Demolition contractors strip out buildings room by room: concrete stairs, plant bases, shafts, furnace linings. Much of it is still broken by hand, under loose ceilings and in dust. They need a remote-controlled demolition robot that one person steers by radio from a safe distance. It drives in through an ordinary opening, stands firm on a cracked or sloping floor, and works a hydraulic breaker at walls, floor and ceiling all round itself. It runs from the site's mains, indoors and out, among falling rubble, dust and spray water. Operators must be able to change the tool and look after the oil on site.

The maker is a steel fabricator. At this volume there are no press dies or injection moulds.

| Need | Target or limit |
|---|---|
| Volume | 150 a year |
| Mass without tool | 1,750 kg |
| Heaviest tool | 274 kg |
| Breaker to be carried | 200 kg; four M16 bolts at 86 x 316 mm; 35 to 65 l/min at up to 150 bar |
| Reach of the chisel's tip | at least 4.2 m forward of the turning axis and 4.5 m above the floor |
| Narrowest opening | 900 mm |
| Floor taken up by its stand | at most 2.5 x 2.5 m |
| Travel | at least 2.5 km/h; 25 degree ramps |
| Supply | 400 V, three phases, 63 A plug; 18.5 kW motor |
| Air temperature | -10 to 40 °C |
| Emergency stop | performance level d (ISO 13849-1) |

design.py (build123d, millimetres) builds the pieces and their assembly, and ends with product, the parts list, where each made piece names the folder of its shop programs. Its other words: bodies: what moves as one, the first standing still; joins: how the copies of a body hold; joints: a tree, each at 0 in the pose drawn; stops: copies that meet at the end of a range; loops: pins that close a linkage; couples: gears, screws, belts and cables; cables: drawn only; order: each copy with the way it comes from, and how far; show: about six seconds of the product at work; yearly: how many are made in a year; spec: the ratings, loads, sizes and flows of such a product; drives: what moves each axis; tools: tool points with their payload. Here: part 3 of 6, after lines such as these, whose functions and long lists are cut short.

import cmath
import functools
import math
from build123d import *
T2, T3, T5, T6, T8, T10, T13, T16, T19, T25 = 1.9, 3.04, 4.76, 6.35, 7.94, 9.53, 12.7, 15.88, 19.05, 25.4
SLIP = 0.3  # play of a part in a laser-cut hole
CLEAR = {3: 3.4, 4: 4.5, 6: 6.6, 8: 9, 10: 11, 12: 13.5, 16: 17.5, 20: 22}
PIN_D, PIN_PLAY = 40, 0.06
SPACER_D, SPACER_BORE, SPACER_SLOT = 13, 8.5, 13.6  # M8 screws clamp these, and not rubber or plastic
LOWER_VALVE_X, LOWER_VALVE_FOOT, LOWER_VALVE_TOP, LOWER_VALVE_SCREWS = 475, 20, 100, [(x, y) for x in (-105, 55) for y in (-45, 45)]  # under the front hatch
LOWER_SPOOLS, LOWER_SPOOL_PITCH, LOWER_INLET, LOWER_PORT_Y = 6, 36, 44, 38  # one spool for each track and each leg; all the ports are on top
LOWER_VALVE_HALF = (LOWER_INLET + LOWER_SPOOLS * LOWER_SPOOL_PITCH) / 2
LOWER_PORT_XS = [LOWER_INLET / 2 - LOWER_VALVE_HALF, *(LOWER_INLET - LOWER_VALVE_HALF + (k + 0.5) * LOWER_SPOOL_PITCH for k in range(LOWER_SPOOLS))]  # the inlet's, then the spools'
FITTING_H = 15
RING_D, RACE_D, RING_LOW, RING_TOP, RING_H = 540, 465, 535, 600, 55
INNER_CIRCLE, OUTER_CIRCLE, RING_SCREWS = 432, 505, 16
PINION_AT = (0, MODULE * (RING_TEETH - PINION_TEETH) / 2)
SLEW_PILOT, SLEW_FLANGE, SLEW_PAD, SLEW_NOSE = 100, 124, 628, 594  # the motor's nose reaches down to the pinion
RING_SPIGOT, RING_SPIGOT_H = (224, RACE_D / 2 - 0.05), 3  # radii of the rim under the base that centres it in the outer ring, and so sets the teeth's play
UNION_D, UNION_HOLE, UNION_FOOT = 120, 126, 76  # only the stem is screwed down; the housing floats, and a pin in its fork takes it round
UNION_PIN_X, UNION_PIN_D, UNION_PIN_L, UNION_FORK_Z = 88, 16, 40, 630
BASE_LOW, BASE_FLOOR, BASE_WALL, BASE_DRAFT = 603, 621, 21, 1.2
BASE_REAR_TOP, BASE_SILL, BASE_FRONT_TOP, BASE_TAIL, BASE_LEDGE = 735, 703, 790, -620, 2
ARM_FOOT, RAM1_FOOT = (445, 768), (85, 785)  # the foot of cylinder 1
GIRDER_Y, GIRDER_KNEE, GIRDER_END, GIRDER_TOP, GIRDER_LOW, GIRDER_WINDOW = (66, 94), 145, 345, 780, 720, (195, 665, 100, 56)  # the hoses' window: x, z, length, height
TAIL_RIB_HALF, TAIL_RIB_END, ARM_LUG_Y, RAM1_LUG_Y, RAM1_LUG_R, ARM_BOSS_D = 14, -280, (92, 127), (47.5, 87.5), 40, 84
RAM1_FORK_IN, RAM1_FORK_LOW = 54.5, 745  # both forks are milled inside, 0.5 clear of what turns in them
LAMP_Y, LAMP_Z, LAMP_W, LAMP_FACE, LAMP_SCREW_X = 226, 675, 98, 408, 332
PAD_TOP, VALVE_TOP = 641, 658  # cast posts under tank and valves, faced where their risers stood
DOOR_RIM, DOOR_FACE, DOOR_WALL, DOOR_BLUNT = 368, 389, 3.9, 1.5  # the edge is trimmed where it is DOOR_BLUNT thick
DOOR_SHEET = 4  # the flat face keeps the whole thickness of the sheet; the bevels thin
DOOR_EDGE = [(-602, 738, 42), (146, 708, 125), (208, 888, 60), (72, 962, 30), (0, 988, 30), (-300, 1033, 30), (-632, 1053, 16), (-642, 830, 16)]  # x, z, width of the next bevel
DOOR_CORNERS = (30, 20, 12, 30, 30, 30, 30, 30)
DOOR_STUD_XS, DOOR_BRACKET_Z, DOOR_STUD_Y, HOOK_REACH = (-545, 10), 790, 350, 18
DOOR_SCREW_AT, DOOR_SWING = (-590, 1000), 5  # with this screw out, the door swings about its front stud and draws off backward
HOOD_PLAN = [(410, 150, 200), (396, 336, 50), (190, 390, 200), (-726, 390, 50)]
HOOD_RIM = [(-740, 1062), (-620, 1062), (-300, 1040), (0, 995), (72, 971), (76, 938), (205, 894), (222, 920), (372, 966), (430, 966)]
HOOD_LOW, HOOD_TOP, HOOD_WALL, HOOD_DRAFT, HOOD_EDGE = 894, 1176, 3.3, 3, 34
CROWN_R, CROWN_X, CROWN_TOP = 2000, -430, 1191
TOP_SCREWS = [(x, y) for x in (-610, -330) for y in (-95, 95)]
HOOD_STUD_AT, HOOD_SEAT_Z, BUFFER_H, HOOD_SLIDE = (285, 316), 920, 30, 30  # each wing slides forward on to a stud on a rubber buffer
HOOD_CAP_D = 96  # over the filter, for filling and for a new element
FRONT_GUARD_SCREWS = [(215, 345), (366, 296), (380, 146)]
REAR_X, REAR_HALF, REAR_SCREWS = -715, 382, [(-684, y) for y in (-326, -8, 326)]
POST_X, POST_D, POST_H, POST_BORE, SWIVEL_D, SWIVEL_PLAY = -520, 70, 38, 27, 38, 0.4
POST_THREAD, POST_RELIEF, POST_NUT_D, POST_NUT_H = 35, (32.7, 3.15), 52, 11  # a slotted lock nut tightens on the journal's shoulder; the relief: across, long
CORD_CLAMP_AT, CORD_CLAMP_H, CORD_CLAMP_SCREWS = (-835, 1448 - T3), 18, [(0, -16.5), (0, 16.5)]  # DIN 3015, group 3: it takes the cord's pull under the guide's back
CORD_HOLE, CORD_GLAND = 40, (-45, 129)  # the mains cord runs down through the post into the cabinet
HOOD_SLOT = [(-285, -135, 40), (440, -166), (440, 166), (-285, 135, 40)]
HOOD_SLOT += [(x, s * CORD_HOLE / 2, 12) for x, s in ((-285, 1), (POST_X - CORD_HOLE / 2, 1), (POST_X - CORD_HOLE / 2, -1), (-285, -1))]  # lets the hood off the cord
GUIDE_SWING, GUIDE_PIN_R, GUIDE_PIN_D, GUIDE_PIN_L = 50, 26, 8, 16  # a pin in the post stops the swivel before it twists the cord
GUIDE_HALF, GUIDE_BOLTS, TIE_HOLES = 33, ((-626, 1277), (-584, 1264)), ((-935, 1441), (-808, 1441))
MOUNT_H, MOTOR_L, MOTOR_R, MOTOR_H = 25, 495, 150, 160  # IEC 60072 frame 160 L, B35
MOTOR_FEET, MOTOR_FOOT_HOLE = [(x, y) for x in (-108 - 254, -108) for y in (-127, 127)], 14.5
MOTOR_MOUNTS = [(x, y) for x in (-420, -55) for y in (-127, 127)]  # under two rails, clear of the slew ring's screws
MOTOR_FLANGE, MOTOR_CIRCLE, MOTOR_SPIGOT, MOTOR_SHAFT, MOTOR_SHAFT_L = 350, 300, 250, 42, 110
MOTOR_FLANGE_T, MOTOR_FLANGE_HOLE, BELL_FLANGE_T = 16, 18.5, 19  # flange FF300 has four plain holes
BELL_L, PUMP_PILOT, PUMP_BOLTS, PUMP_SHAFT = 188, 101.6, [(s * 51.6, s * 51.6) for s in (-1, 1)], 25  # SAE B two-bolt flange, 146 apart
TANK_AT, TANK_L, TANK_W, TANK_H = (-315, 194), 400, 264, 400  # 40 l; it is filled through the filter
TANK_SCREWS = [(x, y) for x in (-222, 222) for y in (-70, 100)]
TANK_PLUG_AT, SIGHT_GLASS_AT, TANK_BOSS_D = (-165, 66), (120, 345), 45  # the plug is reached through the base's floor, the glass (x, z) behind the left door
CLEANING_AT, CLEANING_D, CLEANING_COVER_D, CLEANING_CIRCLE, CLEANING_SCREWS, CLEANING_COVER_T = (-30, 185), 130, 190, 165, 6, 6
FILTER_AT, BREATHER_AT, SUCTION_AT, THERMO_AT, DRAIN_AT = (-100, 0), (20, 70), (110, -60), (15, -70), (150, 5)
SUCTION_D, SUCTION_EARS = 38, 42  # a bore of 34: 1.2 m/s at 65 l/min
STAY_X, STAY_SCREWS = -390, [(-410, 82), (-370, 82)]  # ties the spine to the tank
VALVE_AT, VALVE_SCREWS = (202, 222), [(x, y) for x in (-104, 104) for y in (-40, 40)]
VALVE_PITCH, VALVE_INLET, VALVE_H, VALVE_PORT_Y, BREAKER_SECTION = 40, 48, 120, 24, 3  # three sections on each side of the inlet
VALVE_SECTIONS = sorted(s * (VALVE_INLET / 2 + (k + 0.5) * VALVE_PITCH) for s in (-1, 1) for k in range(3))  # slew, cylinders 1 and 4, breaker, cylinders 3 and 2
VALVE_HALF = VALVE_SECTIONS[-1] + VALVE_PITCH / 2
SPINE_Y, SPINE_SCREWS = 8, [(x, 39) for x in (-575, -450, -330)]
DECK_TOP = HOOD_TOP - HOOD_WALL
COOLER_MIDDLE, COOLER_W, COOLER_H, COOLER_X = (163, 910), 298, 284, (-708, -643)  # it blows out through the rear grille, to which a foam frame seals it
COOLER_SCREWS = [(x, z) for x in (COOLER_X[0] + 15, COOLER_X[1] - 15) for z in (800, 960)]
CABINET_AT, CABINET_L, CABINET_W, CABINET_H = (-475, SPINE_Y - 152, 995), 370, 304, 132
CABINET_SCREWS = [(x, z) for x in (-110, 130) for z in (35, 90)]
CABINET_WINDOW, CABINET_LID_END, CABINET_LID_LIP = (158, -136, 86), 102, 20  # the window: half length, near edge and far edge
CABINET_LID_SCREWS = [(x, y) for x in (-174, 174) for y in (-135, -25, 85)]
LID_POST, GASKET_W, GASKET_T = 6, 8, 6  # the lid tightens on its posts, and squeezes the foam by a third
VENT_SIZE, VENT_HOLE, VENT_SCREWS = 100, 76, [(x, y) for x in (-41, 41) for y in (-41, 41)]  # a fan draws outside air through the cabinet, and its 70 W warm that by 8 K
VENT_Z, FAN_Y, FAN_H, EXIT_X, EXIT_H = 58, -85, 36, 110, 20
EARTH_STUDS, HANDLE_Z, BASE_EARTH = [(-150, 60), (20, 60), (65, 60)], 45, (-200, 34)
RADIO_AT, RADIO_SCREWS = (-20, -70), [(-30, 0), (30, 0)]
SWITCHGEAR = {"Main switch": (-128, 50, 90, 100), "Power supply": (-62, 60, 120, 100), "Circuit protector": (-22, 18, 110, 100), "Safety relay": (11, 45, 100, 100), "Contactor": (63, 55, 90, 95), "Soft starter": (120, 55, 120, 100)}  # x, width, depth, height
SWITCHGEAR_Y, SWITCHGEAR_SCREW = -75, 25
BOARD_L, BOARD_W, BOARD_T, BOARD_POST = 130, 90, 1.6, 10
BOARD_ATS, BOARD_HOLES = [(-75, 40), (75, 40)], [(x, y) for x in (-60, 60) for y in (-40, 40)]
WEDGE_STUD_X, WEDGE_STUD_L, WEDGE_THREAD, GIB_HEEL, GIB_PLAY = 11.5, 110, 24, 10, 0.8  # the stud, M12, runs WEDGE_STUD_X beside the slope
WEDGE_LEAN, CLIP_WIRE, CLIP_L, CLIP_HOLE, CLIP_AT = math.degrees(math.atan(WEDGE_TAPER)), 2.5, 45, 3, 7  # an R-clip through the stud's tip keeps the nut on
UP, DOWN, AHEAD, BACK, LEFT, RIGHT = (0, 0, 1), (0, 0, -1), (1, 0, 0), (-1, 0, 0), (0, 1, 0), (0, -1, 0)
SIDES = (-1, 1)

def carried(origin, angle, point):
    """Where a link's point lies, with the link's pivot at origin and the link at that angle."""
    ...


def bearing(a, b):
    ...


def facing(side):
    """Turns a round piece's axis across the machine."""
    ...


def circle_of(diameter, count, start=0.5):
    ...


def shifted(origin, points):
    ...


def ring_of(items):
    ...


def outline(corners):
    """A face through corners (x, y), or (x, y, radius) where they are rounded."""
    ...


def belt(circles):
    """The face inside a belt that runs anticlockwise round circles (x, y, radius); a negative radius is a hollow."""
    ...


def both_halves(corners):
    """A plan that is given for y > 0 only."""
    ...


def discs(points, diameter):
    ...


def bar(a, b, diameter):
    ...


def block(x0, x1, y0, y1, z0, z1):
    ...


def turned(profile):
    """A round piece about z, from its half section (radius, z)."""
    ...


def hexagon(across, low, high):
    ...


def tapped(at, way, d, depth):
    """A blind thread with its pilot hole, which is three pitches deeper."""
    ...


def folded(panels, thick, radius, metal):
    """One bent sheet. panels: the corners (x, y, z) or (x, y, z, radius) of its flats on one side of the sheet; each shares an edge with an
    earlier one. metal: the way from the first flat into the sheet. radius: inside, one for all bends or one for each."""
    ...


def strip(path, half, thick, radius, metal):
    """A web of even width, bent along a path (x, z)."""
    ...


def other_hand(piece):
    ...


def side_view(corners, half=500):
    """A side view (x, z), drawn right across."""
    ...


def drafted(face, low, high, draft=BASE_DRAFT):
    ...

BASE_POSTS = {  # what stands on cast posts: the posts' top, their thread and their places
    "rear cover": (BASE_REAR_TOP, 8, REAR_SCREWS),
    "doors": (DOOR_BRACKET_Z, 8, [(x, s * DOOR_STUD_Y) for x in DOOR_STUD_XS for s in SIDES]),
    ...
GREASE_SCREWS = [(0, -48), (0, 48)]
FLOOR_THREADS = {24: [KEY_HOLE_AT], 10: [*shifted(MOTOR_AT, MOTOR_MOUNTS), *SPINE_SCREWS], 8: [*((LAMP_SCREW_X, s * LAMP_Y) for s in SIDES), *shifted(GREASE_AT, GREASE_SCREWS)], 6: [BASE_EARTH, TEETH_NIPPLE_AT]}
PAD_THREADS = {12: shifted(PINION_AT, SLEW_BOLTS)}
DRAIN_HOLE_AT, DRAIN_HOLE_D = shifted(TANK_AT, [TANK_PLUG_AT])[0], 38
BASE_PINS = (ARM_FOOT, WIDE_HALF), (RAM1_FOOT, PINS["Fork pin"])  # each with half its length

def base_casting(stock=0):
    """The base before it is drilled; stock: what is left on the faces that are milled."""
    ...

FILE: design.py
def make_base():
    with BuildPart() as base:
        add(base_casting())
        add([bar((*at, BASE_LOW), (*at, top), d) for at, top, d in (((0, 0), BASE_FLOOR, UNION_HOLE), (PINION_AT, SLEW_PAD, SLEW_PILOT), (DRAIN_HOLE_AT, BASE_FLOOR, DRAIN_HOLE_D), ((UNION_PIN_X, 0), BASE_FLOOR, UNION_PIN_D))], mode=Mode.SUBTRACT)
        add(block(0, GIRDER_KNEE, -RAM1_FORK_IN, RAM1_FORK_IN, RAM1_FORK_LOW, RAM1_FOOT[1] + RAM1_LUG_R), mode=Mode.SUBTRACT)
        add([bar((x, y, RING_TOP), (x, y, BASE_FLOOR), CLEAR[12]) for x, y in circle_of(OUTER_CIRCLE, RING_SCREWS)], mode=Mode.SUBTRACT)
        add([bar((x, y, RING_TOP - RING_SPIGOT_H), (x, y, top), d) for threads, top in ((FLOOR_THREADS, BASE_FLOOR), (PAD_THREADS, SLEW_PAD)) for d, places in threads.items() for x, y in places], mode=Mode.SUBTRACT)
        add([tapped((x, y, top), DOWN, d, 2 * d) for top, d, places in BASE_POSTS.values() for x, y in places], mode=Mode.SUBTRACT)
        for (x, z), half in BASE_PINS:
            add([bar((x, -half, z), (x, half, z), PIN_D), *(bar((x, s * half, z), (x, s * (half + 12), z), 50) for s in SIDES)], mode=Mode.SUBTRACT)
    return base.part


# ---------------------------------------------------------------- Covers


@functools.cache
def hood_body(inset, low=HOOD_LOW):
    """The hood's outside, or the face that lies inset under it, down to low."""
    lean = math.tan(math.radians(HOOD_DRAFT))
    with BuildSketch() as plan:
        add(outline(both_halves(HOOD_PLAN)))
        offset(amount=(HOOD_LOW - low) * lean - inset * math.hypot(1, lean))
    with BuildPart() as body:
        add(drafted(plan.sketch.face(), low, CROWN_TOP + 20, HOOD_DRAFT))
        with Locations((CROWN_X, 0, CROWN_TOP - CROWN_R)):
            Sphere(CROWN_R - inset, rotation=(90, 0, 0), mode=Mode.INTERSECT)
        fillet(body.faces().filter_by(GeomType.SPHERE).edges(), HOOD_EDGE - inset)
        add(block(-900, 500, -500, 500, HOOD_TOP - inset, CROWN_TOP + 20), mode=Mode.SUBTRACT)
    return body.part


def under_the_rim(low):
    return outline([*HOOD_RIM, (HOOD_RIM[-1][0], low), (HOOD_RIM[0][0], low)])


def make_hood():
    with BuildPart() as hood:
        add(hood_body(0, HOOD_LOW - 5))
        add([hood_body(HOOD_WALL, HOOD_LOW - 10), side_view(under_the_rim(HOOD_LOW - 20))], mode=Mode.SUBTRACT)
        with BuildSketch(Plane.XY.offset(HOOD_LOW)):
            add([outline(HOOD_SLOT), *discs(TOP_SCREWS, SPACER_D + 2), *discs(shifted(TANK_AT, [FILTER_AT]), HOOD_CAP_D)])
        extrude(amount=HOOD_TOP - HOOD_LOW + 1, mode=Mode.SUBTRACT)
    return hood.part


DOOR_ROUND, DOOR_RECESS = 30, [(-470, 822), (-78, 812), (-38, 918), (-470, 945)]


@functools.cache
def door_body(inset, rim=DOOR_RIM):
    """The left door's outside, or the face that lies inset under it, down to rim."""
    depth = DOOR_FACE - DOOR_RIM - DOOR_BLUNT
    with BuildPart() as core:
        add(block(-900, 700, DOOR_RIM - DOOR_ROUND - 22, DOOR_FACE - DOOR_ROUND, 500, 1300))
        for (x0, z0, bevel), (x1, z1, _) in ring_of(DOOR_EDGE):
            out = (Vector(z1 - z0, 0, x0 - x1).normalized() * depth + Vector(0, bevel, 0)).normalized()
            split(bisect_by=Plane(Vector(x0, DOOR_RIM + DOOR_BLUNT, z0) - out * DOOR_ROUND, z_dir=out), keep=Keep.BOTTOM)
    with BuildPart() as body:
        add(core.part)
        offset(amount=DOOR_ROUND - inset)
        split(bisect_by=Plane.XZ.offset(-rim), keep=Keep.BOTTOM)
        extrude((Plane.XZ * outline([(*c, 14) for c in DOOR_RECESS])).moved(Pos(0, DOOR_FACE - 4.5 - inset, 0)), amount=5, dir=LEFT, taper=-70, mode=Mode.SUBTRACT)
    return body.part


def door_outline():
    return outline([(x, z, r) for (x, z, _), r in zip(DOOR_EDGE, DOOR_CORNERS)])


@functools.cache
def make_left_door():
    with BuildPart() as door:
        add(door_body(0))
        add(door_body(DOOR_WALL, DOOR_RIM - 2), mode=Mode.SUBTRACT)
        add(side_view(door_outline()), mode=Mode.INTERSECT)
        x, z = DOOR_SCREW_AT
        add(bar((x, DOOR_RIM, z), (x, DOOR_FACE, z), SPACER_D + 2), mode=Mode.SUBTRACT)
    return door.part


def make_right_door():
    return other_hand(make_left_door())


def forked_angle(half, face, upright, slots):
    """Bonded inside a cover; y runs outward from the stud. upright: the far corners of the bonded leg; slots: the middle and the direction of each fork."""
    foot = [(-half, -16, 0, 3), (half, -16, 0, 3), (half, face, 0), (-half, face, 0)]
    with BuildPart() as angle:
        add(folded([foot, [*foot[2:], *upright]], T3, 4, UP))
        with BuildSketch():
            for x, way in slots:
                with Locations(Pos(x, 0) * Rot(0, 0, way) * Pos(15, 0)):
                    SlotCenterToCenter(30, SPACER_SLOT)
        extrude(amount=T3, mode=Mode.SUBTRACT)
    return angle.part


def door_angle(half, slots):
    face = DOOR_FACE - DOOR_WALL - 0.1 - DOOR_STUD_Y
    return forked_angle(half, face, [(-half, face, 20), (-20, face, 32), (-20, face, 90, 6), (20, face, 90, 6), (20, face, 32), (half, face, 20)], slots)


def make_door_bracket():
    """At the rear: its fork opens inward."""
    return door_angle(24, [(0, -90)])


def make_door_hook():
    """At the front: a fork at each end, so that it serves both doors."""
    return door_angle(HOOK_REACH + 12, [(HOOK_REACH, 0), (-HOOK_REACH, 180)])


HOOD_FLANK = bearing(HOOD_PLAN[2], HOOD_PLAN[1])  # the direction of the left wing's wall


def make_hood_bracket():
    """A fork at each end, so that it serves both wings."""
    lean, half, height = math.tan(math.radians(HOOD_DRAFT)), HOOK_REACH + 12, 36
    wall = carried((0, 0), -HOOD_FLANK, (HOOD_PLAN[1][0] - HOOD_STUD_AT[0], HOOD_PLAN[1][1] - HOOD_STUD_AT[1]))[1]
    face = wall - (HOOD_SEAT_Z + BUFFER_H - HOOD_LOW) * lean - HOOD_WALL * math.hypot(1, lean) - 0.1
    return forked_angle(half, face, [(s * half, face - height * lean, height, 6) for s in SIDES], [(HOOK_REACH, -HOOD_FLANK), (-HOOK_REACH, 180 + HOOD_FLANK)])


def make_hood_cap():
    r = HOOD_CAP_D / 2
    return turned([(0, 0), (r - 3, 0), (r - 3, -HOOD_WALL - 4), (r - 1, -HOOD_WALL - 4), (r + 1.2, -HOOD_WALL), (r, -HOOD_WALL), (r, 0), (r + 5, 0), (r + 4, 2), (0, 2.5)])


STUD_H, STUD_PLAY, COLLAR_PLAY = 6.5, 0.5, 0.4


def flanged_spacer(neck, flange_d):
    """Takes its screw's force, and keeps a piece under its flange."""
    return turned([(SPACER_BORE / 2, 0), (SPACER_D / 2, 0), (SPACER_D / 2, neck), (flange_d / 2, neck), (flange_d / 2, STUD_H), (SPACER_BORE / 2, STUD_H)])


def make_door_stud():
    return flanged_spacer(T3 + STUD_PLAY, 24)


def make_door_collar():
    return flanged_spacer(DOOR_SHEET + COLLAR_PLAY, 20)


REAR_BEND = 32


def make_door_lug():
    """Welded into the rear cover's corner; it reaches round the door's edge to its screw."""
    back, side, face, x = REAR_X + T3, REAR_HALF - T3, DOOR_FACE - DOOR_WALL, DOOR_SCREW_AT[0]
    with BuildPart() as lug:
        with BuildSketch():
            add(outline([(back, 342), (x + 12, 342, 8), (x + 12, face), (x - 10, face), (x - 10, 362, 5), (back + 58, 362, 5), (back + 58, side), (back, side, REAR_BEND)]))
        extrude(amount=T16 / 2, both=True)
        add(tapped((x, face, 0), RIGHT, 8, 16), mode=Mode.SUBTRACT)
    return lug.part


FRONT_GUARD = Vector(189, 376, BASE_FRONT_TOP), Vector(394, 333, BASE_FRONT_TOP), Vector(413, 126, BASE_FRONT_TOP), Vector(386, 327, 963)  # rear, corner, inner end, crest


def on_front_guard(end, along, z):
    """A point on the left guard's outside, some way from its corner toward an end."""
    _, corner, _, crest = FRONT_GUARD
    return tuple(corner + (end - corner) * along + (crest - corner) * ((z - corner.Z) / (crest.Z - corner.Z)))


def make_hood_seat():
    """Welded inside a front guard."""
    (x, y), (rear, corner, *_) = HOOD_STUD_AT, FRONT_GUARD
    wall = (T3 + 0.02) / math.cos(math.radians(bearing(tuple(rear), tuple(corner))))
    edge = [(u, v - wall) for u, v, _ in (on_front_guard(rear, along, HOOD_SEAT_Z) for along in (0.4, 0.6))]
    with BuildPart() as seat:
        with BuildSketch():
            add(outline([*edge, (x - 18, y - 18, 8), (x + 18, y - 18, 8)]))
            add(discs([HOOD_STUD_AT], 8), mode=Mode.SUBTRACT)
        extrude(amount=T8 / 2, both=True)
    return seat.part


@functools.cache
def make_left_front_guard():
    low, on = BASE_FRONT_TOP, on_front_guard
    rear, corner, inner, crest = FRONT_GUARD
    flank = [tuple(corner), on(rear, 0.2, low), tuple(rear), on(rear, 0.87, 888), on(rear, 0.79, 916), on(rear, 0.06, 963), tuple(crest)]
    front = [tuple(corner), on(inner, 0.08, low), tuple(inner), (*on(inner, 0.78, 860), 40), on(inner, 0.78, 963), tuple(crest)]
    feet = [[flank[1], flank[2], (196, 332, low, 6), (342, 302, low, 6)], [front[1], front[2], (364, 130, low, 6), (350, 312, low, 6)]]
    with BuildPart() as guard:
        add(folded([flank, front, *feet], T3, [12, 4, 4], RIGHT))
        add([bar((x, y, low), (x, y, low + T3), CLEAR[8]) for x, y in FRONT_GUARD_SCREWS], mode=Mode.SUBTRACT)
    return guard.part


def make_right_front_guard():
    return other_hand(make_left_front_guard())


STOP_AT, PLUG_AT = (-200, 965), (-90, 810)  # on the rear cover, y and z
POCKET_Z, POCKET_W, POCKET_H, POCKET_DEPTH = 890, 124, 270, 35  # the parked plug stands in a pocket, within the tail's swing of 800
POCKET_X = REAR_X + POCKET_DEPTH  # the face of its floor


def make_rear_cover():
    low, top, end, foot = BASE_REAR_TOP, HOOD_RIM[0][1] - 1, -646, 340
    back = [(REAR_X, y, z) for y, z in ((-REAR_HALF, low), (-foot, low), (foot, low), (REAR_HALF, low), (REAR_HALF, top), (-REAR_HALF, top))]
    returns = [[(x, s * REAR_HALF, z) for x, z in ((REAR_X, low), (end + 36, low), (end, 830), (end + 8, top), (REAR_X, top))] for s in SIDES]
    flange = [(REAR_X, -foot, low), (REAR_X, foot, low), (REAR_X + 46, foot, low, 8), (REAR_X + 46, -foot, low, 8)]
    with BuildPart() as cover:
        add(folded([back, *returns, flange], T3, [REAR_BEND, REAR_BEND, 4], AHEAD))
        add([bar((x, y, low), (x, y, low + T3), CLEAR[8]) for x, y in REAR_SCREWS], mode=Mode.SUBTRACT)
        with BuildSketch(Plane.YZ.offset(REAR_X)):  # grilles behind cooler, motor and cabinet fan, too narrow for a finger; stop button and pocket
            for y, z, length, count in ((*COOLER_MIDDLE, 270, 16), (-250, 845, 160, 11), (CABINET_AT[1] + FAN_Y, 1025, VENT_SIZE, 3)):
                with Locations((y, z)):
                    with GridLocations(0, 17, 1, count):
                        SlotOverall(length, 10)
            add(discs([STOP_AT], 22.3))
            with Locations((PLUG_AT[0], POCKET_Z)):
                RectangleRounded(POCKET_W, POCKET_H, 6)
        extrude(amount=T3, mode=Mode.SUBTRACT)
    return cover.part


def make_plug_pocket():
    """Welded behind the rear cover's window; its x points up, and its z to the rear."""
    with BuildPart() as pocket:
        add(tray(POCKET_H / 2 + T3, POCKET_W / 2 + T3, POCKET_DEPTH, T3, 3, 8.5))
        add(bar((PLUG_AT[1] - POCKET_Z, 0, 0), (PLUG_AT[1] - POCKET_Z, 0, T3), 40.3), mode=Mode.SUBTRACT)
    return pocket.part


def make_top_plate():
    with BuildPart() as plate:
        with BuildSketch():
            add(outline(both_halves([(-290, 132, 15), (-650, 132, 30)])))
            add(discs(TOP_SCREWS, CLEAR[8]) + discs([(POST_X, 0)], CORD_HOLE), mode=Mode.SUBTRACT)
        extrude(amount=T6)
    return plate.part


# ---------------------------------------------------------------- Cable guide

SWIVEL_Z = HOOD_TOP + T6 + POST_H


def guide_post_blank():
    r, journal, bore, crest, (neck, relief) = POST_D / 2, SWIVEL_D / 2 - 0.05, POST_BORE / 2, POST_THREAD / 2, POST_RELIEF
    seat = POST_H + T5 + SWIVEL_PLAY
    top = seat + POST_NUT_H + 2
    outside = [(r - 1, 0), (r, 1), (r, POST_H - 1), (r - 1, POST_H), (journal, POST_H), (journal, seat), (neck / 2, seat), (neck / 2, seat + relief), (crest, seat + relief), (crest, top - 1.2), (crest - 1.2, top)]
    return turned([*outside, (bore + 1.5, top), (bore, top - 1.5), (bore, 1.5), (bore + 1.5, 0)])


def make_guide_post():
    with BuildPart() as post:
        add(guide_post_blank())
        add(bar((-GUIDE_PIN_R, 0, POST_H), (-GUIDE_PIN_R, 0, 0), GUIDE_PIN_D), mode=Mode.SUBTRACT)
    return post.part


def make_post_nut():
    r = POST_NUT_D / 2
    with BuildPart() as nut:
        add(turned([(POST_THREAD / 2, 0), (r - 3, 0), (r, 1.5), (r, POST_NUT_H - 3), (r - 3, POST_NUT_H - 3), (r - 3, POST_NUT_H), (POST_THREAD / 2, POST_NUT_H)]))
        with BuildSketch():
            with PolarLocations(r, 4):
                Rectangle(4, 5)
        extrude(amount=POST_NUT_H, mode=Mode.SUBTRACT)
    return nut.part


def make_cord_clamp(plate=0):
    """One half; plate: the steel cover that the lower one has."""
    with BuildPart() as clamp:
        with BuildSketch(Plane.XY.offset(-plate)):
            RectangleRounded(30, 50, 3)
            add(discs(CORD_CLAMP_SCREWS, CLEAR[6]), mode=Mode.SUBTRACT)
        extrude(amount=CORD_CLAMP_H + plate)
        add(bar((-15, 0, CORD_CLAMP_H), (15, 0, CORD_CLAMP_H), 20), mode=Mode.SUBTRACT)
    return clamp.part


def make_guide_fork():
    y, front, rear = GUIDE_HALF + T5, POST_X + 34, POST_X - 68
    floor = [(rear, -y, SWIVEL_Z), (front, -y, SWIVEL_Z), (front, y, SWIVEL_Z), (rear, y, SWIVEL_Z)]
    cheek = [(rear, SWIVEL_Z, 0), (front, SWIVEL_Z, 0), (front, 1260, 8), (POST_X - 82, 1297, 30), (POST_X - 146, 1303, 10), (POST_X - 132, 1262, 20), (rear - 4, 1238, 0)]
    with BuildPart() as fork:
        add(folded([floor, *([(x, s * y, z, r) for x, z, r in cheek] for s in SIDES)], T5, 4, UP))
        add([bar((POST_X, 0, SWIVEL_Z), (POST_X, 0, SWIVEL_Z + T5), SWIVEL_D + 0.2), *(bar((x, -y, z), (x, y, z), CLEAR[8]) for x, z in GUIDE_BOLTS)], mode=Mode.SUBTRACT)
        with BuildSketch(Plane((POST_X, 0, SWIVEL_Z))):
            swing = GUIDE_SWING - math.degrees(SLIP / GUIDE_PIN_R)
            SlotArc(Edge.make_circle(GUIDE_PIN_R, start_angle=180 - swing, end_angle=180 + swing), GUIDE_PIN_D + 2 * SLIP)
        extrude(amount=T5, mode=Mode.SUBTRACT)
    return fork.part


def make_guide_side():
    with BuildPart() as side:
        with BuildSketch(Plane.XZ):
            add(outline([(-620, 1254, 20), (-566, 1244, 10), (-556, 1307, 10), (-745, 1450, 30), (-950, 1450, 8), (-950, 1391, 8), (-800, 1396, 30)]))
            add(discs(GUIDE_BOLTS, 8) + discs([(-685, 1373)], 17) + discs(TIE_HOLES, 5), mode=Mode.SUBTRACT)
        extrude(amount=T8 / 2, both=True)
    return side.part


def make_guide_back():
    with BuildPart() as back:
        add(strip([(-565, 1311), (-746, 1448), (-946, 1448)], GUIDE_HALF - T8, T3, 20, DOWN))
        x, z = CORD_CLAMP_AT
        add([bar((x, y, z), (x, y, z + T3), CLEAR[6]) for _, y in CORD_CLAMP_SCREWS], mode=Mode.SUBTRACT)
    return back.part


# ---------------------------------------------------------------- Frame, tank and cabinet under the covers


def make_spine():
    low, top = BASE_FLOOR, DECK_TOP - T10
    web = [(x, SPINE_Y, z, r) for x, z, r in ((-600, low, 0), (-280, low, 0), (-280, 1130, 20), (-305, top, 0), (-480, top, 0), (-490, top - 25, 8), (-550, top - 25, 8), (-560, top, 0), (-635, top, 0), (-668, 1110, 20), (-668, 1020, 20), (COOLER_X[0] + 2, 980, 20), (COOLER_X[0] + 2, 780, 20), (-600, 690, 20))]
    with BuildPart() as spine:
        add(folded([web, [(-600, SPINE_Y, low), (-280, SPINE_Y, low), (-280, 55, low, 8), (-600, 55, low, 8)]], T6, 11, LEFT))
        add([bar((x, y, low), (x, y, low + T6), CLEAR[10]) for x, y in SPINE_SCREWS], mode=Mode.SUBTRACT)
        with BuildSketch(Plane.XZ.offset(-SPINE_Y)):
            add(discs(COOLER_SCREWS + shifted(CABINET_AT[::2], CABINET_SCREWS), CLEAR[8]))
            with Locations((-440, 830)):
                RectangleRounded(200, 220, 40)
        extrude(amount=-T6, mode=Mode.SUBTRACT)
    return spine.part


def make_deck():
    with BuildPart() as deck:
        with BuildSketch():
            add(outline(both_halves([(-300, 120, 15), (-640, 120, 15)])))
            add(discs(TOP_SCREWS, 8) + discs([(POST_X, 0)], CORD_HOLE + 6) + discs(SPINE_SCREWS, 30) + discs(STAY_SCREWS, 20), mode=Mode.SUBTRACT)
        extrude(amount=T10)
    return deck.part


def make_spine_stay():
    with BuildPart() as stay:
        with BuildSketch():
            add(outline([(STAY_X - 36, SPINE_Y + T6), (STAY_X + 36, SPINE_Y + T6), (STAY_X + 36, 98, 8), (STAY_X - 36, 98, 8)]))
            add(discs(STAY_SCREWS, 11), mode=Mode.SUBTRACT)
        extrude(amount=T6)
    return stay.part


def make_tank_wall():
    """Two of these angles stand on the floor, corner to corner."""
    x, y = TANK_L / 2, TANK_W / 2
    with BuildPart() as wall:
        add(folded([[(T3 - x, -y, 0), (x, -y, 0), (x, -y, TANK_H), (T3 - x, -y, TANK_H)], [(x, -y, 0), (x, -y, TANK_H), (x, y, TANK_H), (x, y, 0)]], T3, 8, LEFT))
    return wall.part


def make_tank_service_wall():
    """The angle that faces the left door; it stands turned half round."""
    with BuildPart() as wall:
        add(make_tank_wall())
        with BuildSketch(Plane.XZ.offset(TANK_W / 2)):
            add([disc for (x, z), d in ((CLEANING_AT, CLEANING_D), (SIGHT_GLASS_AT, 26)) for disc in discs([(-x, z)], d)])
        extrude(amount=-T3, mode=Mode.SUBTRACT)
    return wall.part


def make_tank_boss():
    with BuildPart() as boss:
        with BuildSketch():
            Circle(TANK_BOSS_D / 2)
            Circle(12, mode=Mode.SUBTRACT)  # M24 x 1.5
        extrude(amount=T13)
    return boss.part


def make_cleaning_ring():
    with BuildPart() as ring:
        with BuildSketch():
            Circle(CLEANING_COVER_D / 2)
            Circle(CLEANING_D / 2, mode=Mode.SUBTRACT)
            add(discs(circle_of(CLEANING_CIRCLE, CLEANING_SCREWS), 8), mode=Mode.SUBTRACT)
        extrude(amount=T13)
    return ring.part


def make_tank_floor():
    with BuildPart() as floor:
        with BuildSketch():
            RectangleRounded(TANK_L + 76, TANK_W + 8, 12)
            add(discs(TANK_SCREWS, CLEAR[10]) + discs([TANK_PLUG_AT], 26), mode=Mode.SUBTRACT)
        extrude(amount=T5)
    return floor.part


FILTER_SCREWS = shifted(FILTER_AT, [(0, -62), (0, 62)])
SUCTION_SCREWS = shifted(SUCTION_AT, [(s * SUCTION_EARS, 0) for s in SIDES])


def make_tank_lid():
    with BuildPart() as lid:
        with BuildSketch():
            RectangleRounded(TANK_L + 8, TANK_W + 8, 12)
            add(discs([FILTER_AT], 91) + discs([SUCTION_AT], SUCTION_D + 1) + discs([BREATHER_AT, DRAIN_AT], 24) + discs([THERMO_AT], 18), mode=Mode.SUBTRACT)
            add(discs(FILTER_SCREWS + SUCTION_SCREWS + shifted((-TANK_AT[0], -TANK_AT[1]), STAY_SCREWS), 8), mode=Mode.SUBTRACT)
        extrude(amount=T8)
    return lid.part


CABINET_GLANDS = [(1, SWITCHGEAR_Y, 92), (1, -10, 64), (1, 48, 64), (1, 106, 64), (-1, 40, 78)]  # end, y and z of each gland
GLAND_HOLE, GLAND_H, GLAND_TAIL = 32.2, 35, 9
HANDLE_X = SWITCHGEAR["Main switch"][0]
LID_Z = CABINET_H + LID_POST


def tray(x, y, height, thick, radius, relief):
    """A floor with four walls bent up; x, y: half its outside."""
    gap = thick + 0.2
    floor = [(-x, -y, 0), (x, -y, 0), (x, y, 0), (-x, y, 0)]
    wall = lambda half: [(s * u, z) for s in SIDES for u, z in [(half, 0), (half - relief, relief), (half - gap, 2 * relief), (half - gap, height)][::s]]
    return folded([floor, *([(s * x, u, z) for u, z in wall(y)] for s in SIDES), *([(u, s * y, z) for u, z in wall(x)] for s in SIDES)], thick, radius, UP)


VENTS = {"Cabinet fan": Pos(-CABINET_L / 2, FAN_Y, VENT_Z) * Rot(0, -90, 0), "Exit filter": Pos(EXIT_X, -CABINET_W / 2, VENT_Z) * facing(-1)}  # z points out of the wall


def make_cabinet():
    """A tray; its corners are welded shut when the rim is welded on."""
    x, y = CABINET_L / 2, CABINET_W / 2
    with BuildPart() as cabinet:
        add(tray(x, y, CABINET_H, T2, 2, 5.5))
        with BuildSketch():
            add(discs([(at[0], SWITCHGEAR_Y + s * SWITCHGEAR_SCREW) for at in SWITCHGEAR.values() for s in SIDES], CLEAR[4]) + discs([p for at in BOARD_ATS for p in shifted(at, BOARD_HOLES)], 4.2))
        extrude(amount=T2, mode=Mode.SUBTRACT)
        add([bar((u, y - T2, v), (u, y, v), d) for places, d in ((CABINET_SCREWS, CLEAR[8]), (EARTH_STUDS, 6)) for u, v in places], mode=Mode.SUBTRACT)
        add([bar((s * (x - T2), u, v), (s * x, u, v), GLAND_HOLE) for s, u, v in CABINET_GLANDS] + [bar((HANDLE_X, -y, HANDLE_Z), (HANDLE_X, T2 - y, HANDLE_Z), 22.3)], mode=Mode.SUBTRACT)
        for place in VENTS.values():
            with BuildSketch(Plane(place)):
                add(discs([(0, 0)], VENT_HOLE) + discs(VENT_SCREWS, CLEAR[4]))
            extrude(amount=-T2, mode=Mode.SUBTRACT)
    return cabinet.part


def cabinet_window(wider=0):
    half, near, far = CABINET_WINDOW
    return outline([(s * (half + wider), y, 6 + wider) for s, y in ((-1, near - wider), (1, near - wider), (1, far + wider), (-1, far + wider))])


def make_cabinet_rim():
    with BuildPart() as rim:
        with BuildSketch():
            RectangleRounded(CABINET_L, CABINET_W, 2)
            add([cabinet_window(), *discs(CABINET_LID_SCREWS, 7.1), *discs([CORD_GLAND], GLAND_HOLE)], mode=Mode.SUBTRACT)
        extrude(amount=T2)
    return rim.part

def make_cabinet_gasket():
    with BuildPart() as gasket:
        with BuildSketch():
            add(cabinet_window(GASKET_W + 1))
            add(cabinet_window(1), mode=Mode.SUBTRACT)
        extrude(amount=GASKET_T)
    return gasket.part


def make_cabinet_lid():
    """Two lips keep its long edges straight on the gasket: the near one hangs outside the wall, the far one stands up."""
    x, near = CABINET_L / 2, -CABINET_W / 2 - 1
    top = [(-x, near, 0), (x, near, 0), (x, CABINET_LID_END, 0), (-x, CABINET_LID_END, 0)]
    lips = [[(-x, y, 0), (x, y, 0), (x, y, z, 4), (-x, y, z, 4)] for y, z in ((near, -CABINET_LID_LIP), (CABINET_LID_END, CABINET_LID_LIP))]
    with BuildPart() as lid:
        add(folded([top, *lips], T2, 2, UP))
        add([bar((u, v, 0), (u, v, T2), CLEAR[4]) for u, v in CABINET_LID_SCREWS + shifted(RADIO_AT, RADIO_SCREWS)], mode=Mode.SUBTRACT)
    return lid.part


def make_control_board():
    with BuildPart() as board:
        with BuildSketch():
            Rectangle(BOARD_L, BOARD_W)
            add(discs(BOARD_HOLES, 3.2), mode=Mode.SUBTRACT)
        extrude(amount=BOARD_T)
    return board.part


# ---------------------------------------------------------------- Bought units, drawn from outside


def along_x(profile):
    return turned(profile).moved(Rot(0, 90, 0))


def make_motor():
    """Its origin lies on the flange's face; the shaft points along x."""
    foot, heel, toe = -MOTOR_H, MOTOR_FEET[0][0] - 25, MOTOR_FEET[-1][0] + 25
    with BuildPart() as motor:
        add(along_x([(0, -MOTOR_L), (MOTOR_R - 25, -MOTOR_L), (MOTOR_R - 4, 22 - MOTOR_L), (MOTOR_R - 4, -390), (MOTOR_R - 20, -390), (MOTOR_R - 20, -MOTOR_FLANGE_T), (MOTOR_FLANGE / 2, -MOTOR_FLANGE_T), (MOTOR_FLANGE / 2, 0), (MOTOR_SPIGOT / 2 - 0.03, 0), (MOTOR_SPIGOT / 2 - 0.03, 4), (0, 4)]))
        add([block(-390, -60, -2, 2, 120, MOTOR_R).moved(Rot(angle, 0, 0)) for angle in range(-120, 121, 15) if abs(angle) > 25])
        add([block(heel, toe, s * 70, s * 148, foot, foot + 14) for s in SIDES] + [block(heel, toe, s * 70, s * 95, foot, -80) for s in SIDES] + [block(-140, -20, -62, 62, 110, 192)])
        add([bar((x, y, foot), (x, y, foot + 14), MOTOR_FOOT_HOLE) for x, y in MOTOR_FEET] + [bar((0, y, z), (-MOTOR_FLANGE_T, y, z), MOTOR_FLANGE_HOLE) for y, z in circle_of(MOTOR_CIRCLE, 4)], mode=Mode.SUBTRACT)
        add([bar((-420, 0, 0), (4, 0, 0), 45.1), bar((-340, 0, 0), (-80, 0, 0), 161)], mode=Mode.SUBTRACT)
    return motor.part


def make_motor_rotor():
    with BuildPart() as rotor:
        add(along_x([(0, -419.9), (22.5, -419.9), (22.5, -339.8), (80, -339.8), (80, -80.2), (22.5, -80.2), (22.5, 0), (MOTOR_SHAFT / 2, 0), (MOTOR_SHAFT / 2, MOTOR_SHAFT_L), (0, MOTOR_SHAFT_L)]))
        add(block(10, MOTOR_SHAFT_L - 10, -6, 6, 0, 24))
    return rotor.part


def make_coupling():
    hub, gap, tip = MOTOR_SHAFT_L - 55, MOTOR_SHAFT_L, BELL_L - 56
    with BuildPart() as coupling:
        add(along_x([(0, hub), (40, hub), (40, gap - 10), (47, gap - 10), (47, tip + 8), (34, tip + 8), (34, BELL_L - 16), (0, BELL_L - 16)]))
        add([bar((hub, 0, 0), (gap, 0, 0), MOTOR_SHAFT), block(hub, gap, -6, 6, 0, 24.3), bar((tip, 0, 0), (BELL_L, 0, 0), PUMP_SHAFT), block(tip, BELL_L, -4, 4, 0, 15.8)], mode=Mode.SUBTRACT)
    return coupling.part


def make_bell_housing():
    with BuildPart() as bell:
        add(along_x([(MOTOR_SPIGOT / 2, 0), (MOTOR_FLANGE / 2, 0), (MOTOR_FLANGE / 2, BELL_FLANGE_T), (132, BELL_FLANGE_T), (85, BELL_L - 45), (85, BELL_L), (PUMP_PILOT / 2, BELL_L), (PUMP_PILOT / 2, BELL_L - 20), (77, BELL_L - 20), (77, BELL_L - 48), (MOTOR_SPIGOT / 2, 16)]))
        add([bar((0, y, z), (BELL_FLANGE_T, y, z), CLEAR[16]) for y, z in circle_of(MOTOR_CIRCLE, 4)] + [bar((BELL_L - 20, y, z), (BELL_L, y, z), 12) for y, z in PUMP_BOLTS], mode=Mode.SUBTRACT)
    return bell.part


def make_pump():
    with BuildPart() as pump:
        with BuildSketch(Plane.YZ):
            add(belt([(*PUMP_BOLTS[0], 15), (3, -3, 56), (*PUMP_BOLTS[1], 15), (-3, 3, 56)]))
            add(discs(PUMP_BOLTS, CLEAR[12]), mode=Mode.SUBTRACT)
        extrude(amount=14)
        add(along_x([(0, -9), (PUMP_PILOT / 2 - 0.03, -9), (PUMP_PILOT / 2 - 0.03, 55), (62, 70), (62, 185), (55, 195), (0, 195)]))
        add([block(120, 180, -50, -110, -22, 22), bar((150, 0, 0), (150, 0, 80), 54), bar((88, 0, 0), (88, 0, 72), 22), bar((150, 0, 0), (150, 0, -70), 34)])  # regulator; suction, drain and pressure ports
        add([bar((-9, 0, 0), (165, 0, 0), 30.1), bar((75, 0, 0), (150, 0, 0), 96)], mode=Mode.SUBTRACT)
    return pump.part


def make_pump_shaft():
    with BuildPart() as shaft:
        add(along_x([(0, -54), (PUMP_SHAFT / 2, -54), (PUMP_SHAFT / 2, -16), (15, -16), (15, 75.2), (46, 75.2), (46, 149.8), (15, 149.8), (15, 164.8), (0, 164.8)]))
        add(block(-50, -20, -4, 4, 0, 15.5))
    return shaft.part


def make_rubber_mount(d, height, thread, stud, depth):
    """A stud below, a tapped hole above."""
    r, t = d / 2, thread / 2
    return turned([(0, -stud), (t, -stud), (t, 0), (r, 0), (r, 3), (0.88 * r, height / 2), (r, height - 3), (r, height), (t, height), (t, height - depth), (0, height - depth)])


def make_motor_rail():
    rear, front = MOTOR_MOUNTS[0][0], MOTOR_MOUNTS[-1][0]
    with BuildPart() as rail:
        with BuildSketch():
            add(outline(both_halves([(front + 25, 20, 6), (rear - 25, 20, 6)])))
            add(discs([(rear, 0), (front, 0)], CLEAR[10]) + discs([(x, 0) for x, _ in MOTOR_FEET[::2]], 12), mode=Mode.SUBTRACT)
        extrude(amount=T13)
    return rail.part


def make_main_valves():
    """Six sections side by side, with a coil at each end of every spool and the hoses' fittings on top."""
    with BuildPart() as valves:
        add(block(-VALVE_HALF, VALVE_HALF, -50, 50, 0, VALVE_H))
        for k, x in enumerate(VALVE_SECTIONS):
            add([bar((x, -92, 92), (x, 92, 92), 24), *(hexagon(32 if k == BREAKER_SECTION else 26, VALVE_H, VALVE_H + FITTING_H).moved(Pos(x, s * VALVE_PORT_Y) * Rot(0, 0, 30)) for s in SIDES)])
        for x, y in VALVE_SCREWS:
            add([bar((x, y, 0), (x, y, 10), CLEAR[10]), bar((x, y, 10), (x, y, VALVE_H), 18), block(x - 7, x + 7, y, 1.3 * y, 10, VALVE_H)], mode=Mode.SUBTRACT)
        add(bar((0, 50, 40), (0, 34, 40), 18), mode=Mode.SUBTRACT)
    return valves.part


def make_lower_valves():
    """A coil at each end of every spool, the CAN node beside the inlet, and the hoses' fittings on top: each side's in a row, the small ones between."""
    half, foot, top, (inlet, *spools) = LOWER_VALVE_HALF, LOWER_VALVE_FOOT, LOWER_VALVE_TOP, LOWER_PORT_XS
    fittings = [(x, s * LOWER_PORT_Y, 22) for x in LOWER_PORT_XS for s in SIDES] + [(x, 0, 17) for x in LOWER_PORT_XS[:3]]
    with BuildPart() as valves:
        add([block(5 - half, 75, -62, 62, 0, foot), block(-half, half, -58, 58, foot, top), block(inlet - 14, inlet + 20, 58, 82, foot + 10, top)])
        add([bar((x, -84, 60), (x, 84, 60), 30) for x in spools])
        add([hexagon(size, top, top + FITTING_H).moved(Pos(x, y)) for x, y, size in fittings])
        add([bar((x, y, 0), (x, y, foot), 10) for x, y in LOWER_VALVE_SCREWS], mode=Mode.SUBTRACT)
    return valves.part


def make_sensor(probe=0):
    with BuildPart() as sensor:
        add([bar((0, 0, -12), (0, 0, 0), 18), hexagon(24, 0, 10), bar((0, 0, 10), (0, 0, 30), 20), bar((0, 0, -probe), (0, 0, 10), 10)])
    return sensor.part


def make_return_filter():
    with BuildPart() as unit:
        with BuildSketch():
            add(belt([(0, -62, 12), (4, 0, 50), (0, 62, 12), (-4, 0, 50)]))
            add(discs([(0, -62), (0, 62)], CLEAR[8]), mode=Mode.SUBTRACT)
        extrude(amount=8)
        add([turned([(0, -260), (40, -260), (45, -250), (45, 48), (38, 55), (0, 55)]), bar((0, 0, 28), (-70, 0, 28), 34)])
    return unit.part


def make_cleaning_cover():
    r, t = CLEANING_COVER_D / 2, CLEANING_COVER_T
    with BuildPart() as cover:
        add(turned([(0, 0), (r, 0), (r, t), (r - 26, t), (r - 36, t + 6), (0, t + 6)]))
        add([bar((x, y, 0), (x, y, t), CLEAR[8]) for x, y in circle_of(CLEANING_CIRCLE, CLEANING_SCREWS)], mode=Mode.SUBTRACT)
    return cover.part


def make_sight_glass():
    with BuildPart() as glass:
        add([turned([(0, -11), (11, -11), (12, -10), (12, 0), (0, 0)]), hexagon(30, 0, 9)])
        add(bar((0, 0, 7), (0, 0, 9), 20), mode=Mode.SUBTRACT)
    return glass.part


def make_breather():
    return turned([(0, -14), (12, -14), (12, 0), (18, 0), (18, 12), (30, 14), (30, 44), (24, 50), (0, 50)])


def make_drain_pipe():
    with BuildPart() as pipe:
        add([turned([(9, -350), (11, -350), (11, -14), (12, -12), (12, 0), (9, 0)]), hexagon(36, 0, 12), bar((0, 0, 12), (0, 0, 52), 34), bar((0, 0, 34), (50, 0, 34), 32), bar((0, 0, 34), (0, -30, 34), 18)])
    return pipe.part


SUCTION_Z = 42


def make_suction_pipe():
    """Its elbow points along -y."""
    r = SUCTION_D / 2
    with BuildPart() as pipe:
        with BuildSketch():
            add(belt([(-SUCTION_EARS, 0, 11), (0, -4, 28), (SUCTION_EARS, 0, 11), (0, 4, 28)]))
            add(discs([(s * SUCTION_EARS, 0) for s in SIDES], CLEAR[8]), mode=Mode.SUBTRACT)
        extrude(amount=8)
        add([bar((0, 0, -360), (0, 0, 0), SUCTION_D), bar((0, 0, 8), (0, 0, SUCTION_Z + 25), 50), bar((0, 0, SUCTION_Z), (0, -50, SUCTION_Z), 46)])
        add([bar((0, 0, -360), (0, 0, SUCTION_Z + r), SUCTION_D - 4), bar((0, 0, SUCTION_Z), (0, -50, SUCTION_Z), SUCTION_D - 6)], mode=Mode.SUBTRACT)
    return pipe.part


TANK_TOP = PAD_TOP + T5 + TANK_H + T8
COOLER_INLET, COOLER_OUTLET_X, FILTER_Z = (36, 1014), sum(COOLER_X) / 2, TANK_TOP + 28


def make_cooler():
    (y, z), (rear, front) = COOLER_MIDDLE, COOLER_X
    with BuildPart() as cooler:
        add([block(rear, front, SPINE_Y + T6, y + COOLER_W / 2, z - COOLER_H / 2, z + COOLER_H / 2), bar((front, y, z), (front + 35, y, z), 262)])
        add([block(rear, rear + 4, y - 130, y + 130, z + k - 3, z + k + 3) for k in range(-120, 121, 15)] + [bar((front, y, z), (front + 35, y, z), 252)], mode=Mode.SUBTRACT)
        add([block(front + 30, front + 35, y - 130, y + 130, z - 5, z + 5), bar((front, y, z), (front + 55, y, z), 80)])
        add([bar((COOLER_OUTLET_X, TANK_AT[1], z), (COOLER_OUTLET_X, TANK_AT[1], FILTER_Z + 16), 30), bar((COOLER_OUTLET_X, TANK_AT[1], FILTER_Z), (front, TANK_AT[1], FILTER_Z), 26), bar((front, *COOLER_INLET), (front + 15, *COOLER_INLET), 26)])
        add([block(-2, 2, -22, 22, 35, 120).moved(Pos(front + 15, y, z) * Rot(angle, 0, 0) * Rot(0, 0, 28)) for angle in range(0, 360, 60)])
        add([bar((x, SPINE_Y + T6, v), (x, SPINE_Y + T6 + 14, v), 8) for x, v in COOLER_SCREWS], mode=Mode.SUBTRACT)
    return cooler.part


def make_cooler_seal():
    with BuildPart() as seal:
        with BuildSketch(Plane.YZ):
            Rectangle(COOLER_W - 1, COOLER_H - 1)
            Rectangle(COOLER_W - 1 - 2 * GASKET_W, COOLER_H - 1 - 2 * GASKET_W, mode=Mode.SUBTRACT)
        extrude(amount=-GASKET_T)
    return seal.part


def make_grease_pump():
    with BuildPart() as pump:
        add([block(-28, 28, -60, 60, 0, 6), block(-30, 30, -34, 34, 6, 80), turned([(0, 80), (36, 80), (36, 215), (30, 222), (0, 222)])])
        add([bar((x, y, 0), (x, y, 6), CLEAR[8]) for x, y in GREASE_SCREWS], mode=Mode.SUBTRACT)
    return pump.part


def make_lamp():
    foot, heel = BASE_FLOOR - LAMP_Z, LAMP_SCREW_X - LAMP_FACE
    with BuildPart() as lamp:
        with BuildSketch(Plane.YZ):
            RectangleRounded(LAMP_W, LAMP_W, 24)
        extrude(amount=-48)
        add([block(heel - 12, -40, -16, 16, foot, foot + 4), block(-52, -40, -16, 16, foot, 0)])
        add([make_lamp_lens(), bar((heel, 0, foot), (heel, 0, foot + 4), CLEAR[8])], mode=Mode.SUBTRACT)
    return lamp.part


def make_lamp_lens():
    with BuildPart() as lens:
        with BuildSketch(Plane.YZ.offset(-4)):
            RectangleRounded(LAMP_W - 18, LAMP_W - 14, 26)
        extrude(amount=6)
        chamfer(lens.edges().group_by(Axis.X)[-1], 1.5)
        add([Solid.make_cone(9.5, 4, 2, Plane((2, y, z), z_dir=BACK)) for y in (-22, 0, 22) for z in (-23, 0, 23)], mode=Mode.SUBTRACT)  # one cell for each diode
        with BuildSketch(Plane.YZ.offset(-4)):  # its rim lies behind the bezel
            RectangleRounded(LAMP_W - 12, LAMP_W - 8, 29)
        extrude(amount=-2)
    return lens.part


def make_switchgear(name):
    _, width, depth, height = SWITCHGEAR[name]
    with BuildPart() as unit:
        add([block(-width / 2, width / 2, -depth / 2, depth / 2, 0, height - 25), block(-width / 2, width / 2, 18 - depth / 2, depth / 2 - 18, 0, height)])
        add([bar((0, s * SWITCHGEAR_SCREW, 0), (0, s * SWITCHGEAR_SCREW, 9), 4) for s in SIDES], mode=Mode.SUBTRACT)
    return unit.part


def make_vent(height):
    """A louvred housing with a filter mat."""
    with BuildPart() as vent:
        with BuildSketch():
            RectangleRounded(VENT_SIZE, VENT_SIZE, 5)
        extrude(amount=height)
        with BuildSketch(Plane.XY.offset(height)):
            with GridLocations(11, 0, 7, 1):
                Rectangle(7, VENT_HOLE)
        extrude(amount=-4, mode=Mode.SUBTRACT)
        add([bar((x, y, 0), (x, y, 9), 4) for x, y in VENT_SCREWS], mode=Mode.SUBTRACT)
    return vent.part


def make_radio():
    with BuildPart() as radio:
        add([block(-45, 45, -30, 30, 0, 24), bar((45, 0, 12), (100, 0, 12), 10)])
        add([bar((x, y, 0), (x, y, 9), 4) for x, y in RADIO_SCREWS], mode=Mode.SUBTRACT)
    return radio.part


def make_stop_button():
    return turned([(0, -47), (10.5, -47), (10.5, -13), (11, -13), (11, 0), (14.75, 0), (14.75, 11), (9, 11), (9, 20), (20, 20), (20, 32), (14, 39), (0, 39)])


def make_switch_handle():
    reach = CABINET_W / 2 + SWITCHGEAR_Y - SWITCHGEAR["Main switch"][2] / 2
    with BuildPart() as handle:
        add([turned([(0, -reach), (4, -reach), (4, -10), (11, -10), (11, 0), (24, 0), (24, 8), (0, 8)]), block(-6, 6, -22, 22, 8, 30)])
    return handle.part


PLUG_OUT, PLUG_LEAN, PLUG_TAIL = 53, 6, 235  # from the holder's stud to the plug's axis, which leans out of the pocket, and up to its cord
PLUG_SEAT = Pos(-PLUG_OUT, 0, 0) * Rot(0, -PLUG_LEAN, 0)


def make_plug_holder():
    """A blind socket in which the mains plug is parked; its stud points along x."""
    with BuildPart() as holder:
        add([bar((0, 0, -45), (0, 0, 30), 84).moved(PLUG_SEAT), block(-PLUG_OUT, 0, -25, 25, -25, 25), bar((0, 0, 0), (14, 0, 0), 40)])
        add(bar((0, 0, -37), (0, 0, 40), 69.7).moved(PLUG_SEAT), mode=Mode.SUBTRACT)
    return holder.part


def make_mains_plug():
    return turned([(31, -37), (34.75, -37), (34.75, 30), (52, 30), (52, 55), (42, 64), (38, 165), (26, 195), (26, PLUG_TAIL - 5), (20, PLUG_TAIL), (0, PLUG_TAIL), (0, 26), (31, 26)])


def make_panel_nut(d):
    return make_nut(d, d + 7, 6)


def make_nut(d, across, height):
    with BuildPart() as nut:
        add(hexagon(across, 0, height))
        add(bar((0, 0, 0), (0, 0, height), d), mode=Mode.SUBTRACT)
    return nut.part


def make_wedge_nut():
    with BuildPart() as nut:
        add([hexagon(18, 0, 10.8), turned([(0, 10.8), (8.5, 10.8), (7.2, 13.3), (0, 13.3)])])
        add(bar((0, 0, 0), (0, 0, 13.3), 12), mode=Mode.SUBTRACT)
    return nut.part


def make_wedge_stud():
    with BuildPart() as rod:
        add(turned([(0, -WEDGE_STUD_L), (5, -WEDGE_STUD_L), (6, 1 - WEDGE_STUD_L), (6, -1), (5, 0), (0, 0)]))
        add(bar((0, -6, -CLIP_AT), (0, 6, -CLIP_AT), CLIP_HOLE), mode=Mode.SUBTRACT)
    return rod.part


def make_wedge_clip():
    """DIN 11024: the straight leg goes through the stud, along x, and the other springs round it."""
    grip, loop, bend, y = (12 + CLIP_WIRE) / 2 + 0.05, 2.4 * CLIP_WIRE, 2 * CLIP_WIRE, 3.2 * CLIP_WIRE
    x = math.sqrt((grip + bend) ** 2 - y**2)  # the bends before and behind the stud have their centres at (-x, y) and (x, y)
    back = -x - math.sqrt((bend + loop) ** 2 - (y - loop) ** 2)
    f, g, tip = loop / (loop + bend), grip / (grip + bend), CLIP_L + back - loop - CLIP_WIRE / 2
    with BuildPart() as clip:
        with BuildLine() as wire:
            leg = Line((tip, 0), (back, 0))
            for point in ((back - f * (x + back), loop + f * (y - loop)), (-g * x, g * y), (g * x, g * y), (x + 0.77 * bend, y - 0.64 * bend)):
                leg = TangentArc(leg @ 1, point, tangent=leg % 1)
        with BuildSketch(Plane((tip, 0, 0), z_dir=BACK)):
            Circle(CLIP_WIRE / 2)
        sweep(path=wire.line)
    return clip.part


def make_washer(bore, outside, thick):
    return turned([(bore / 2, 0), (outside / 2, 0), (outside / 2, thick), (bore / 2, thick)])


def make_dowel(d, length):
    r, lead = d / 2, d / 10
    return turned([(0, 0), (r - lead, 0), (r, lead), (r, length - lead), (r - lead, length), (0, length)])


def make_screw_plug():
    with BuildPart() as plug:
        add(turned([(0, -14), (11, -14), (12, -13), (12, 0), (14.5, 0), (14.5, 4), (0, 4)]))
        add(hexagon(12, -3.5, 4), mode=Mode.SUBTRACT)
    return plug.part


def make_gland():
    with BuildPart() as gland:
        add([turned([(0, -GLAND_TAIL), (15.3, -GLAND_TAIL), (16, 0.7 - GLAND_TAIL), (16, 0), (17.3, 0), (17.3, 25), (15.5, 32), (12, GLAND_H), (0, GLAND_H)]), hexagon(36, 0, 8.4), hexagon(36, 9.4, 22.4)])
        add(bar((0, 0, -GLAND_TAIL), (0, 0, GLAND_H), 21.8), mode=Mode.SUBTRACT)
    return gland.part


def make_earth_stud():
    return turned([(0, 0), (3, 0), (3, 15.4), (2.4, 16), (0, 16)])


RING_TERMINAL_BARE_HOLE = 6.4  # hole in the palm
RING_TERMINAL_BARE_B = 10  # palm width
RING_TERMINAL_BARE_T = 1.7  # palm thickness
RING_TERMINAL_BARE_L = 23  # length overall
RING_TERMINAL_BARE_TUBE = 5.5  # tube diameter
RING_TERMINAL_BARE_INNER = 3.8  # tube bore
RING_TERMINAL_BARE_BARREL = 8  # tube length for the crimp


def make_ring_terminal_bare_lug():
    end = RING_TERMINAL_BARE_L - RING_TERMINAL_BARE_B / 2
    with BuildPart() as lug:
        with BuildSketch():
            Circle(RING_TERMINAL_BARE_B / 2)
            with Locations((RING_TERMINAL_BARE_B / 4, 0)):
                Rectangle(RING_TERMINAL_BARE_B / 2 + 0.2, RING_TERMINAL_BARE_B)
            Circle(RING_TERMINAL_BARE_HOLE / 2, mode=Mode.SUBTRACT)
        extrude(amount=RING_TERMINAL_BARE_T)
        with BuildSketch(Plane.YZ.offset(RING_TERMINAL_BARE_B / 2)):  # the flat palm opens into the tube
            with Locations((0, RING_TERMINAL_BARE_T / 2)):
                RectangleRounded(RING_TERMINAL_BARE_B, RING_TERMINAL_BARE_T, 0.2 * RING_TERMINAL_BARE_T)
        with BuildSketch(Plane.YZ.offset(end - RING_TERMINAL_BARE_BARREL)):
            with Locations((0, RING_TERMINAL_BARE_TUBE / 2)):
                RectangleRounded(RING_TERMINAL_BARE_TUBE, RING_TERMINAL_BARE_TUBE, RING_TERMINAL_BARE_TUBE / 2 - 0.02)  # as good as round
        loft()
        with BuildSketch(Plane.YZ.offset(end - RING_TERMINAL_BARE_BARREL)):
            with Locations((0, RING_TERMINAL_BARE_TUBE / 2)):
                Circle(RING_TERMINAL_BARE_TUBE / 2)
        extrude(amount=RING_TERMINAL_BARE_BARREL)
        with BuildSketch(Plane.YZ.offset(end)):
            with Locations((0, RING_TERMINAL_BARE_TUBE / 2)):
                Circle(RING_TERMINAL_BARE_INNER / 2)
        extrude(amount=-RING_TERMINAL_BARE_BARREL, mode=Mode.SUBTRACT)
        with Locations((end - RING_TERMINAL_BARE_BARREL + 1.3, 0, RING_TERMINAL_BARE_TUBE)):
            Cylinder(0.8, RING_TERMINAL_BARE_TUBE, mode=Mode.SUBTRACT)  # to see that the wire is home
    return lug.part


RING_TAIL = (RING_TERMINAL_BARE_L - RING_TERMINAL_BARE_B / 2, 0, RING_TERMINAL_BARE_TUBE / 2)  # where the wire enters


def make_standoff(d, shank, length):
    return turned([(d / 2, 0), (shank / 2, 0), (shank / 2, length), (d / 2, length)])


def make_grease_nipple():
    with BuildPart() as nipple:
        add([turned([(0, -5.5), (3, -5.5), (3, 3), (2.45, 4.4), (2.45, 5.8), (3.25, 6.8), (3.25, 7.9), (1.6, 10.5), (0, 10.5)]), hexagon(7, 0, 3)])
    return nipple.part


HEADS = {  # across, height, key
    "ISO4017": {6: (10, 4, 0), 10: (16, 6.4, 0), 12: (18, 7.5, 0), 16: (24, 10, 0)},
    "ISO4762": {8: (13, 8, 6), 10: (16, 10, 8), 12: (18, 12, 10), 20: (30, 20, 17)},
    "ISO7380": {3: (5.7, 1.65, 2), 4: (7.6, 2.2, 2.5), 8: (14, 4.4, 5)},
}
SCREWS = {  # class 10.9; those that go into steel or iron are set with medium thread lock
    "Pin bolt": ("ISO4017", 16, 30), "Bolt M16x35": ("ISO4017", 16, 35), "Bolt M16x50": ("ISO4017", 16, 50), "Bolt M16x60": ("ISO4017", 16, 60), "Bolt M12x25": ("ISO4017", 12, 25), "Bolt M12x20": ("ISO4017", 12, 20), "Bolt M10x30": ("ISO4017", 10, 30), "Bolt M10x25": ("ISO4017", 10, 25), "Bolt M10x20": ("ISO4017", 10, 20), "Bolt M6x50": ("ISO4017", 6, 50), "Bolt M6x12": ("ISO4017", 6, 12),
    "Screw M20x45": ("ISO4762", 20, 45), "Screw M12x60": ("ISO4762", 12, 60), "Screw M12x45": ("ISO4762", 12, 45), "Screw M12x35": ("ISO4762", 12, 35), "Screw M12x30": ("ISO4762", 12, 30), "Screw M10x25": ("ISO4762", 10, 25), "Screw M8x60": ("ISO4762", 8, 60), "Screw M8x16": ("ISO4762", 8, 16),
    "Button screw M8x20": ("ISO7380", 8, 20), "Button screw M8x16": ("ISO7380", 8, 16), "Button screw M8x12": ("ISO7380", 8, 12), "Button screw M4x8": ("ISO7380", 4, 8), "Button screw M3x6": ("ISO7380", 3, 6),
}
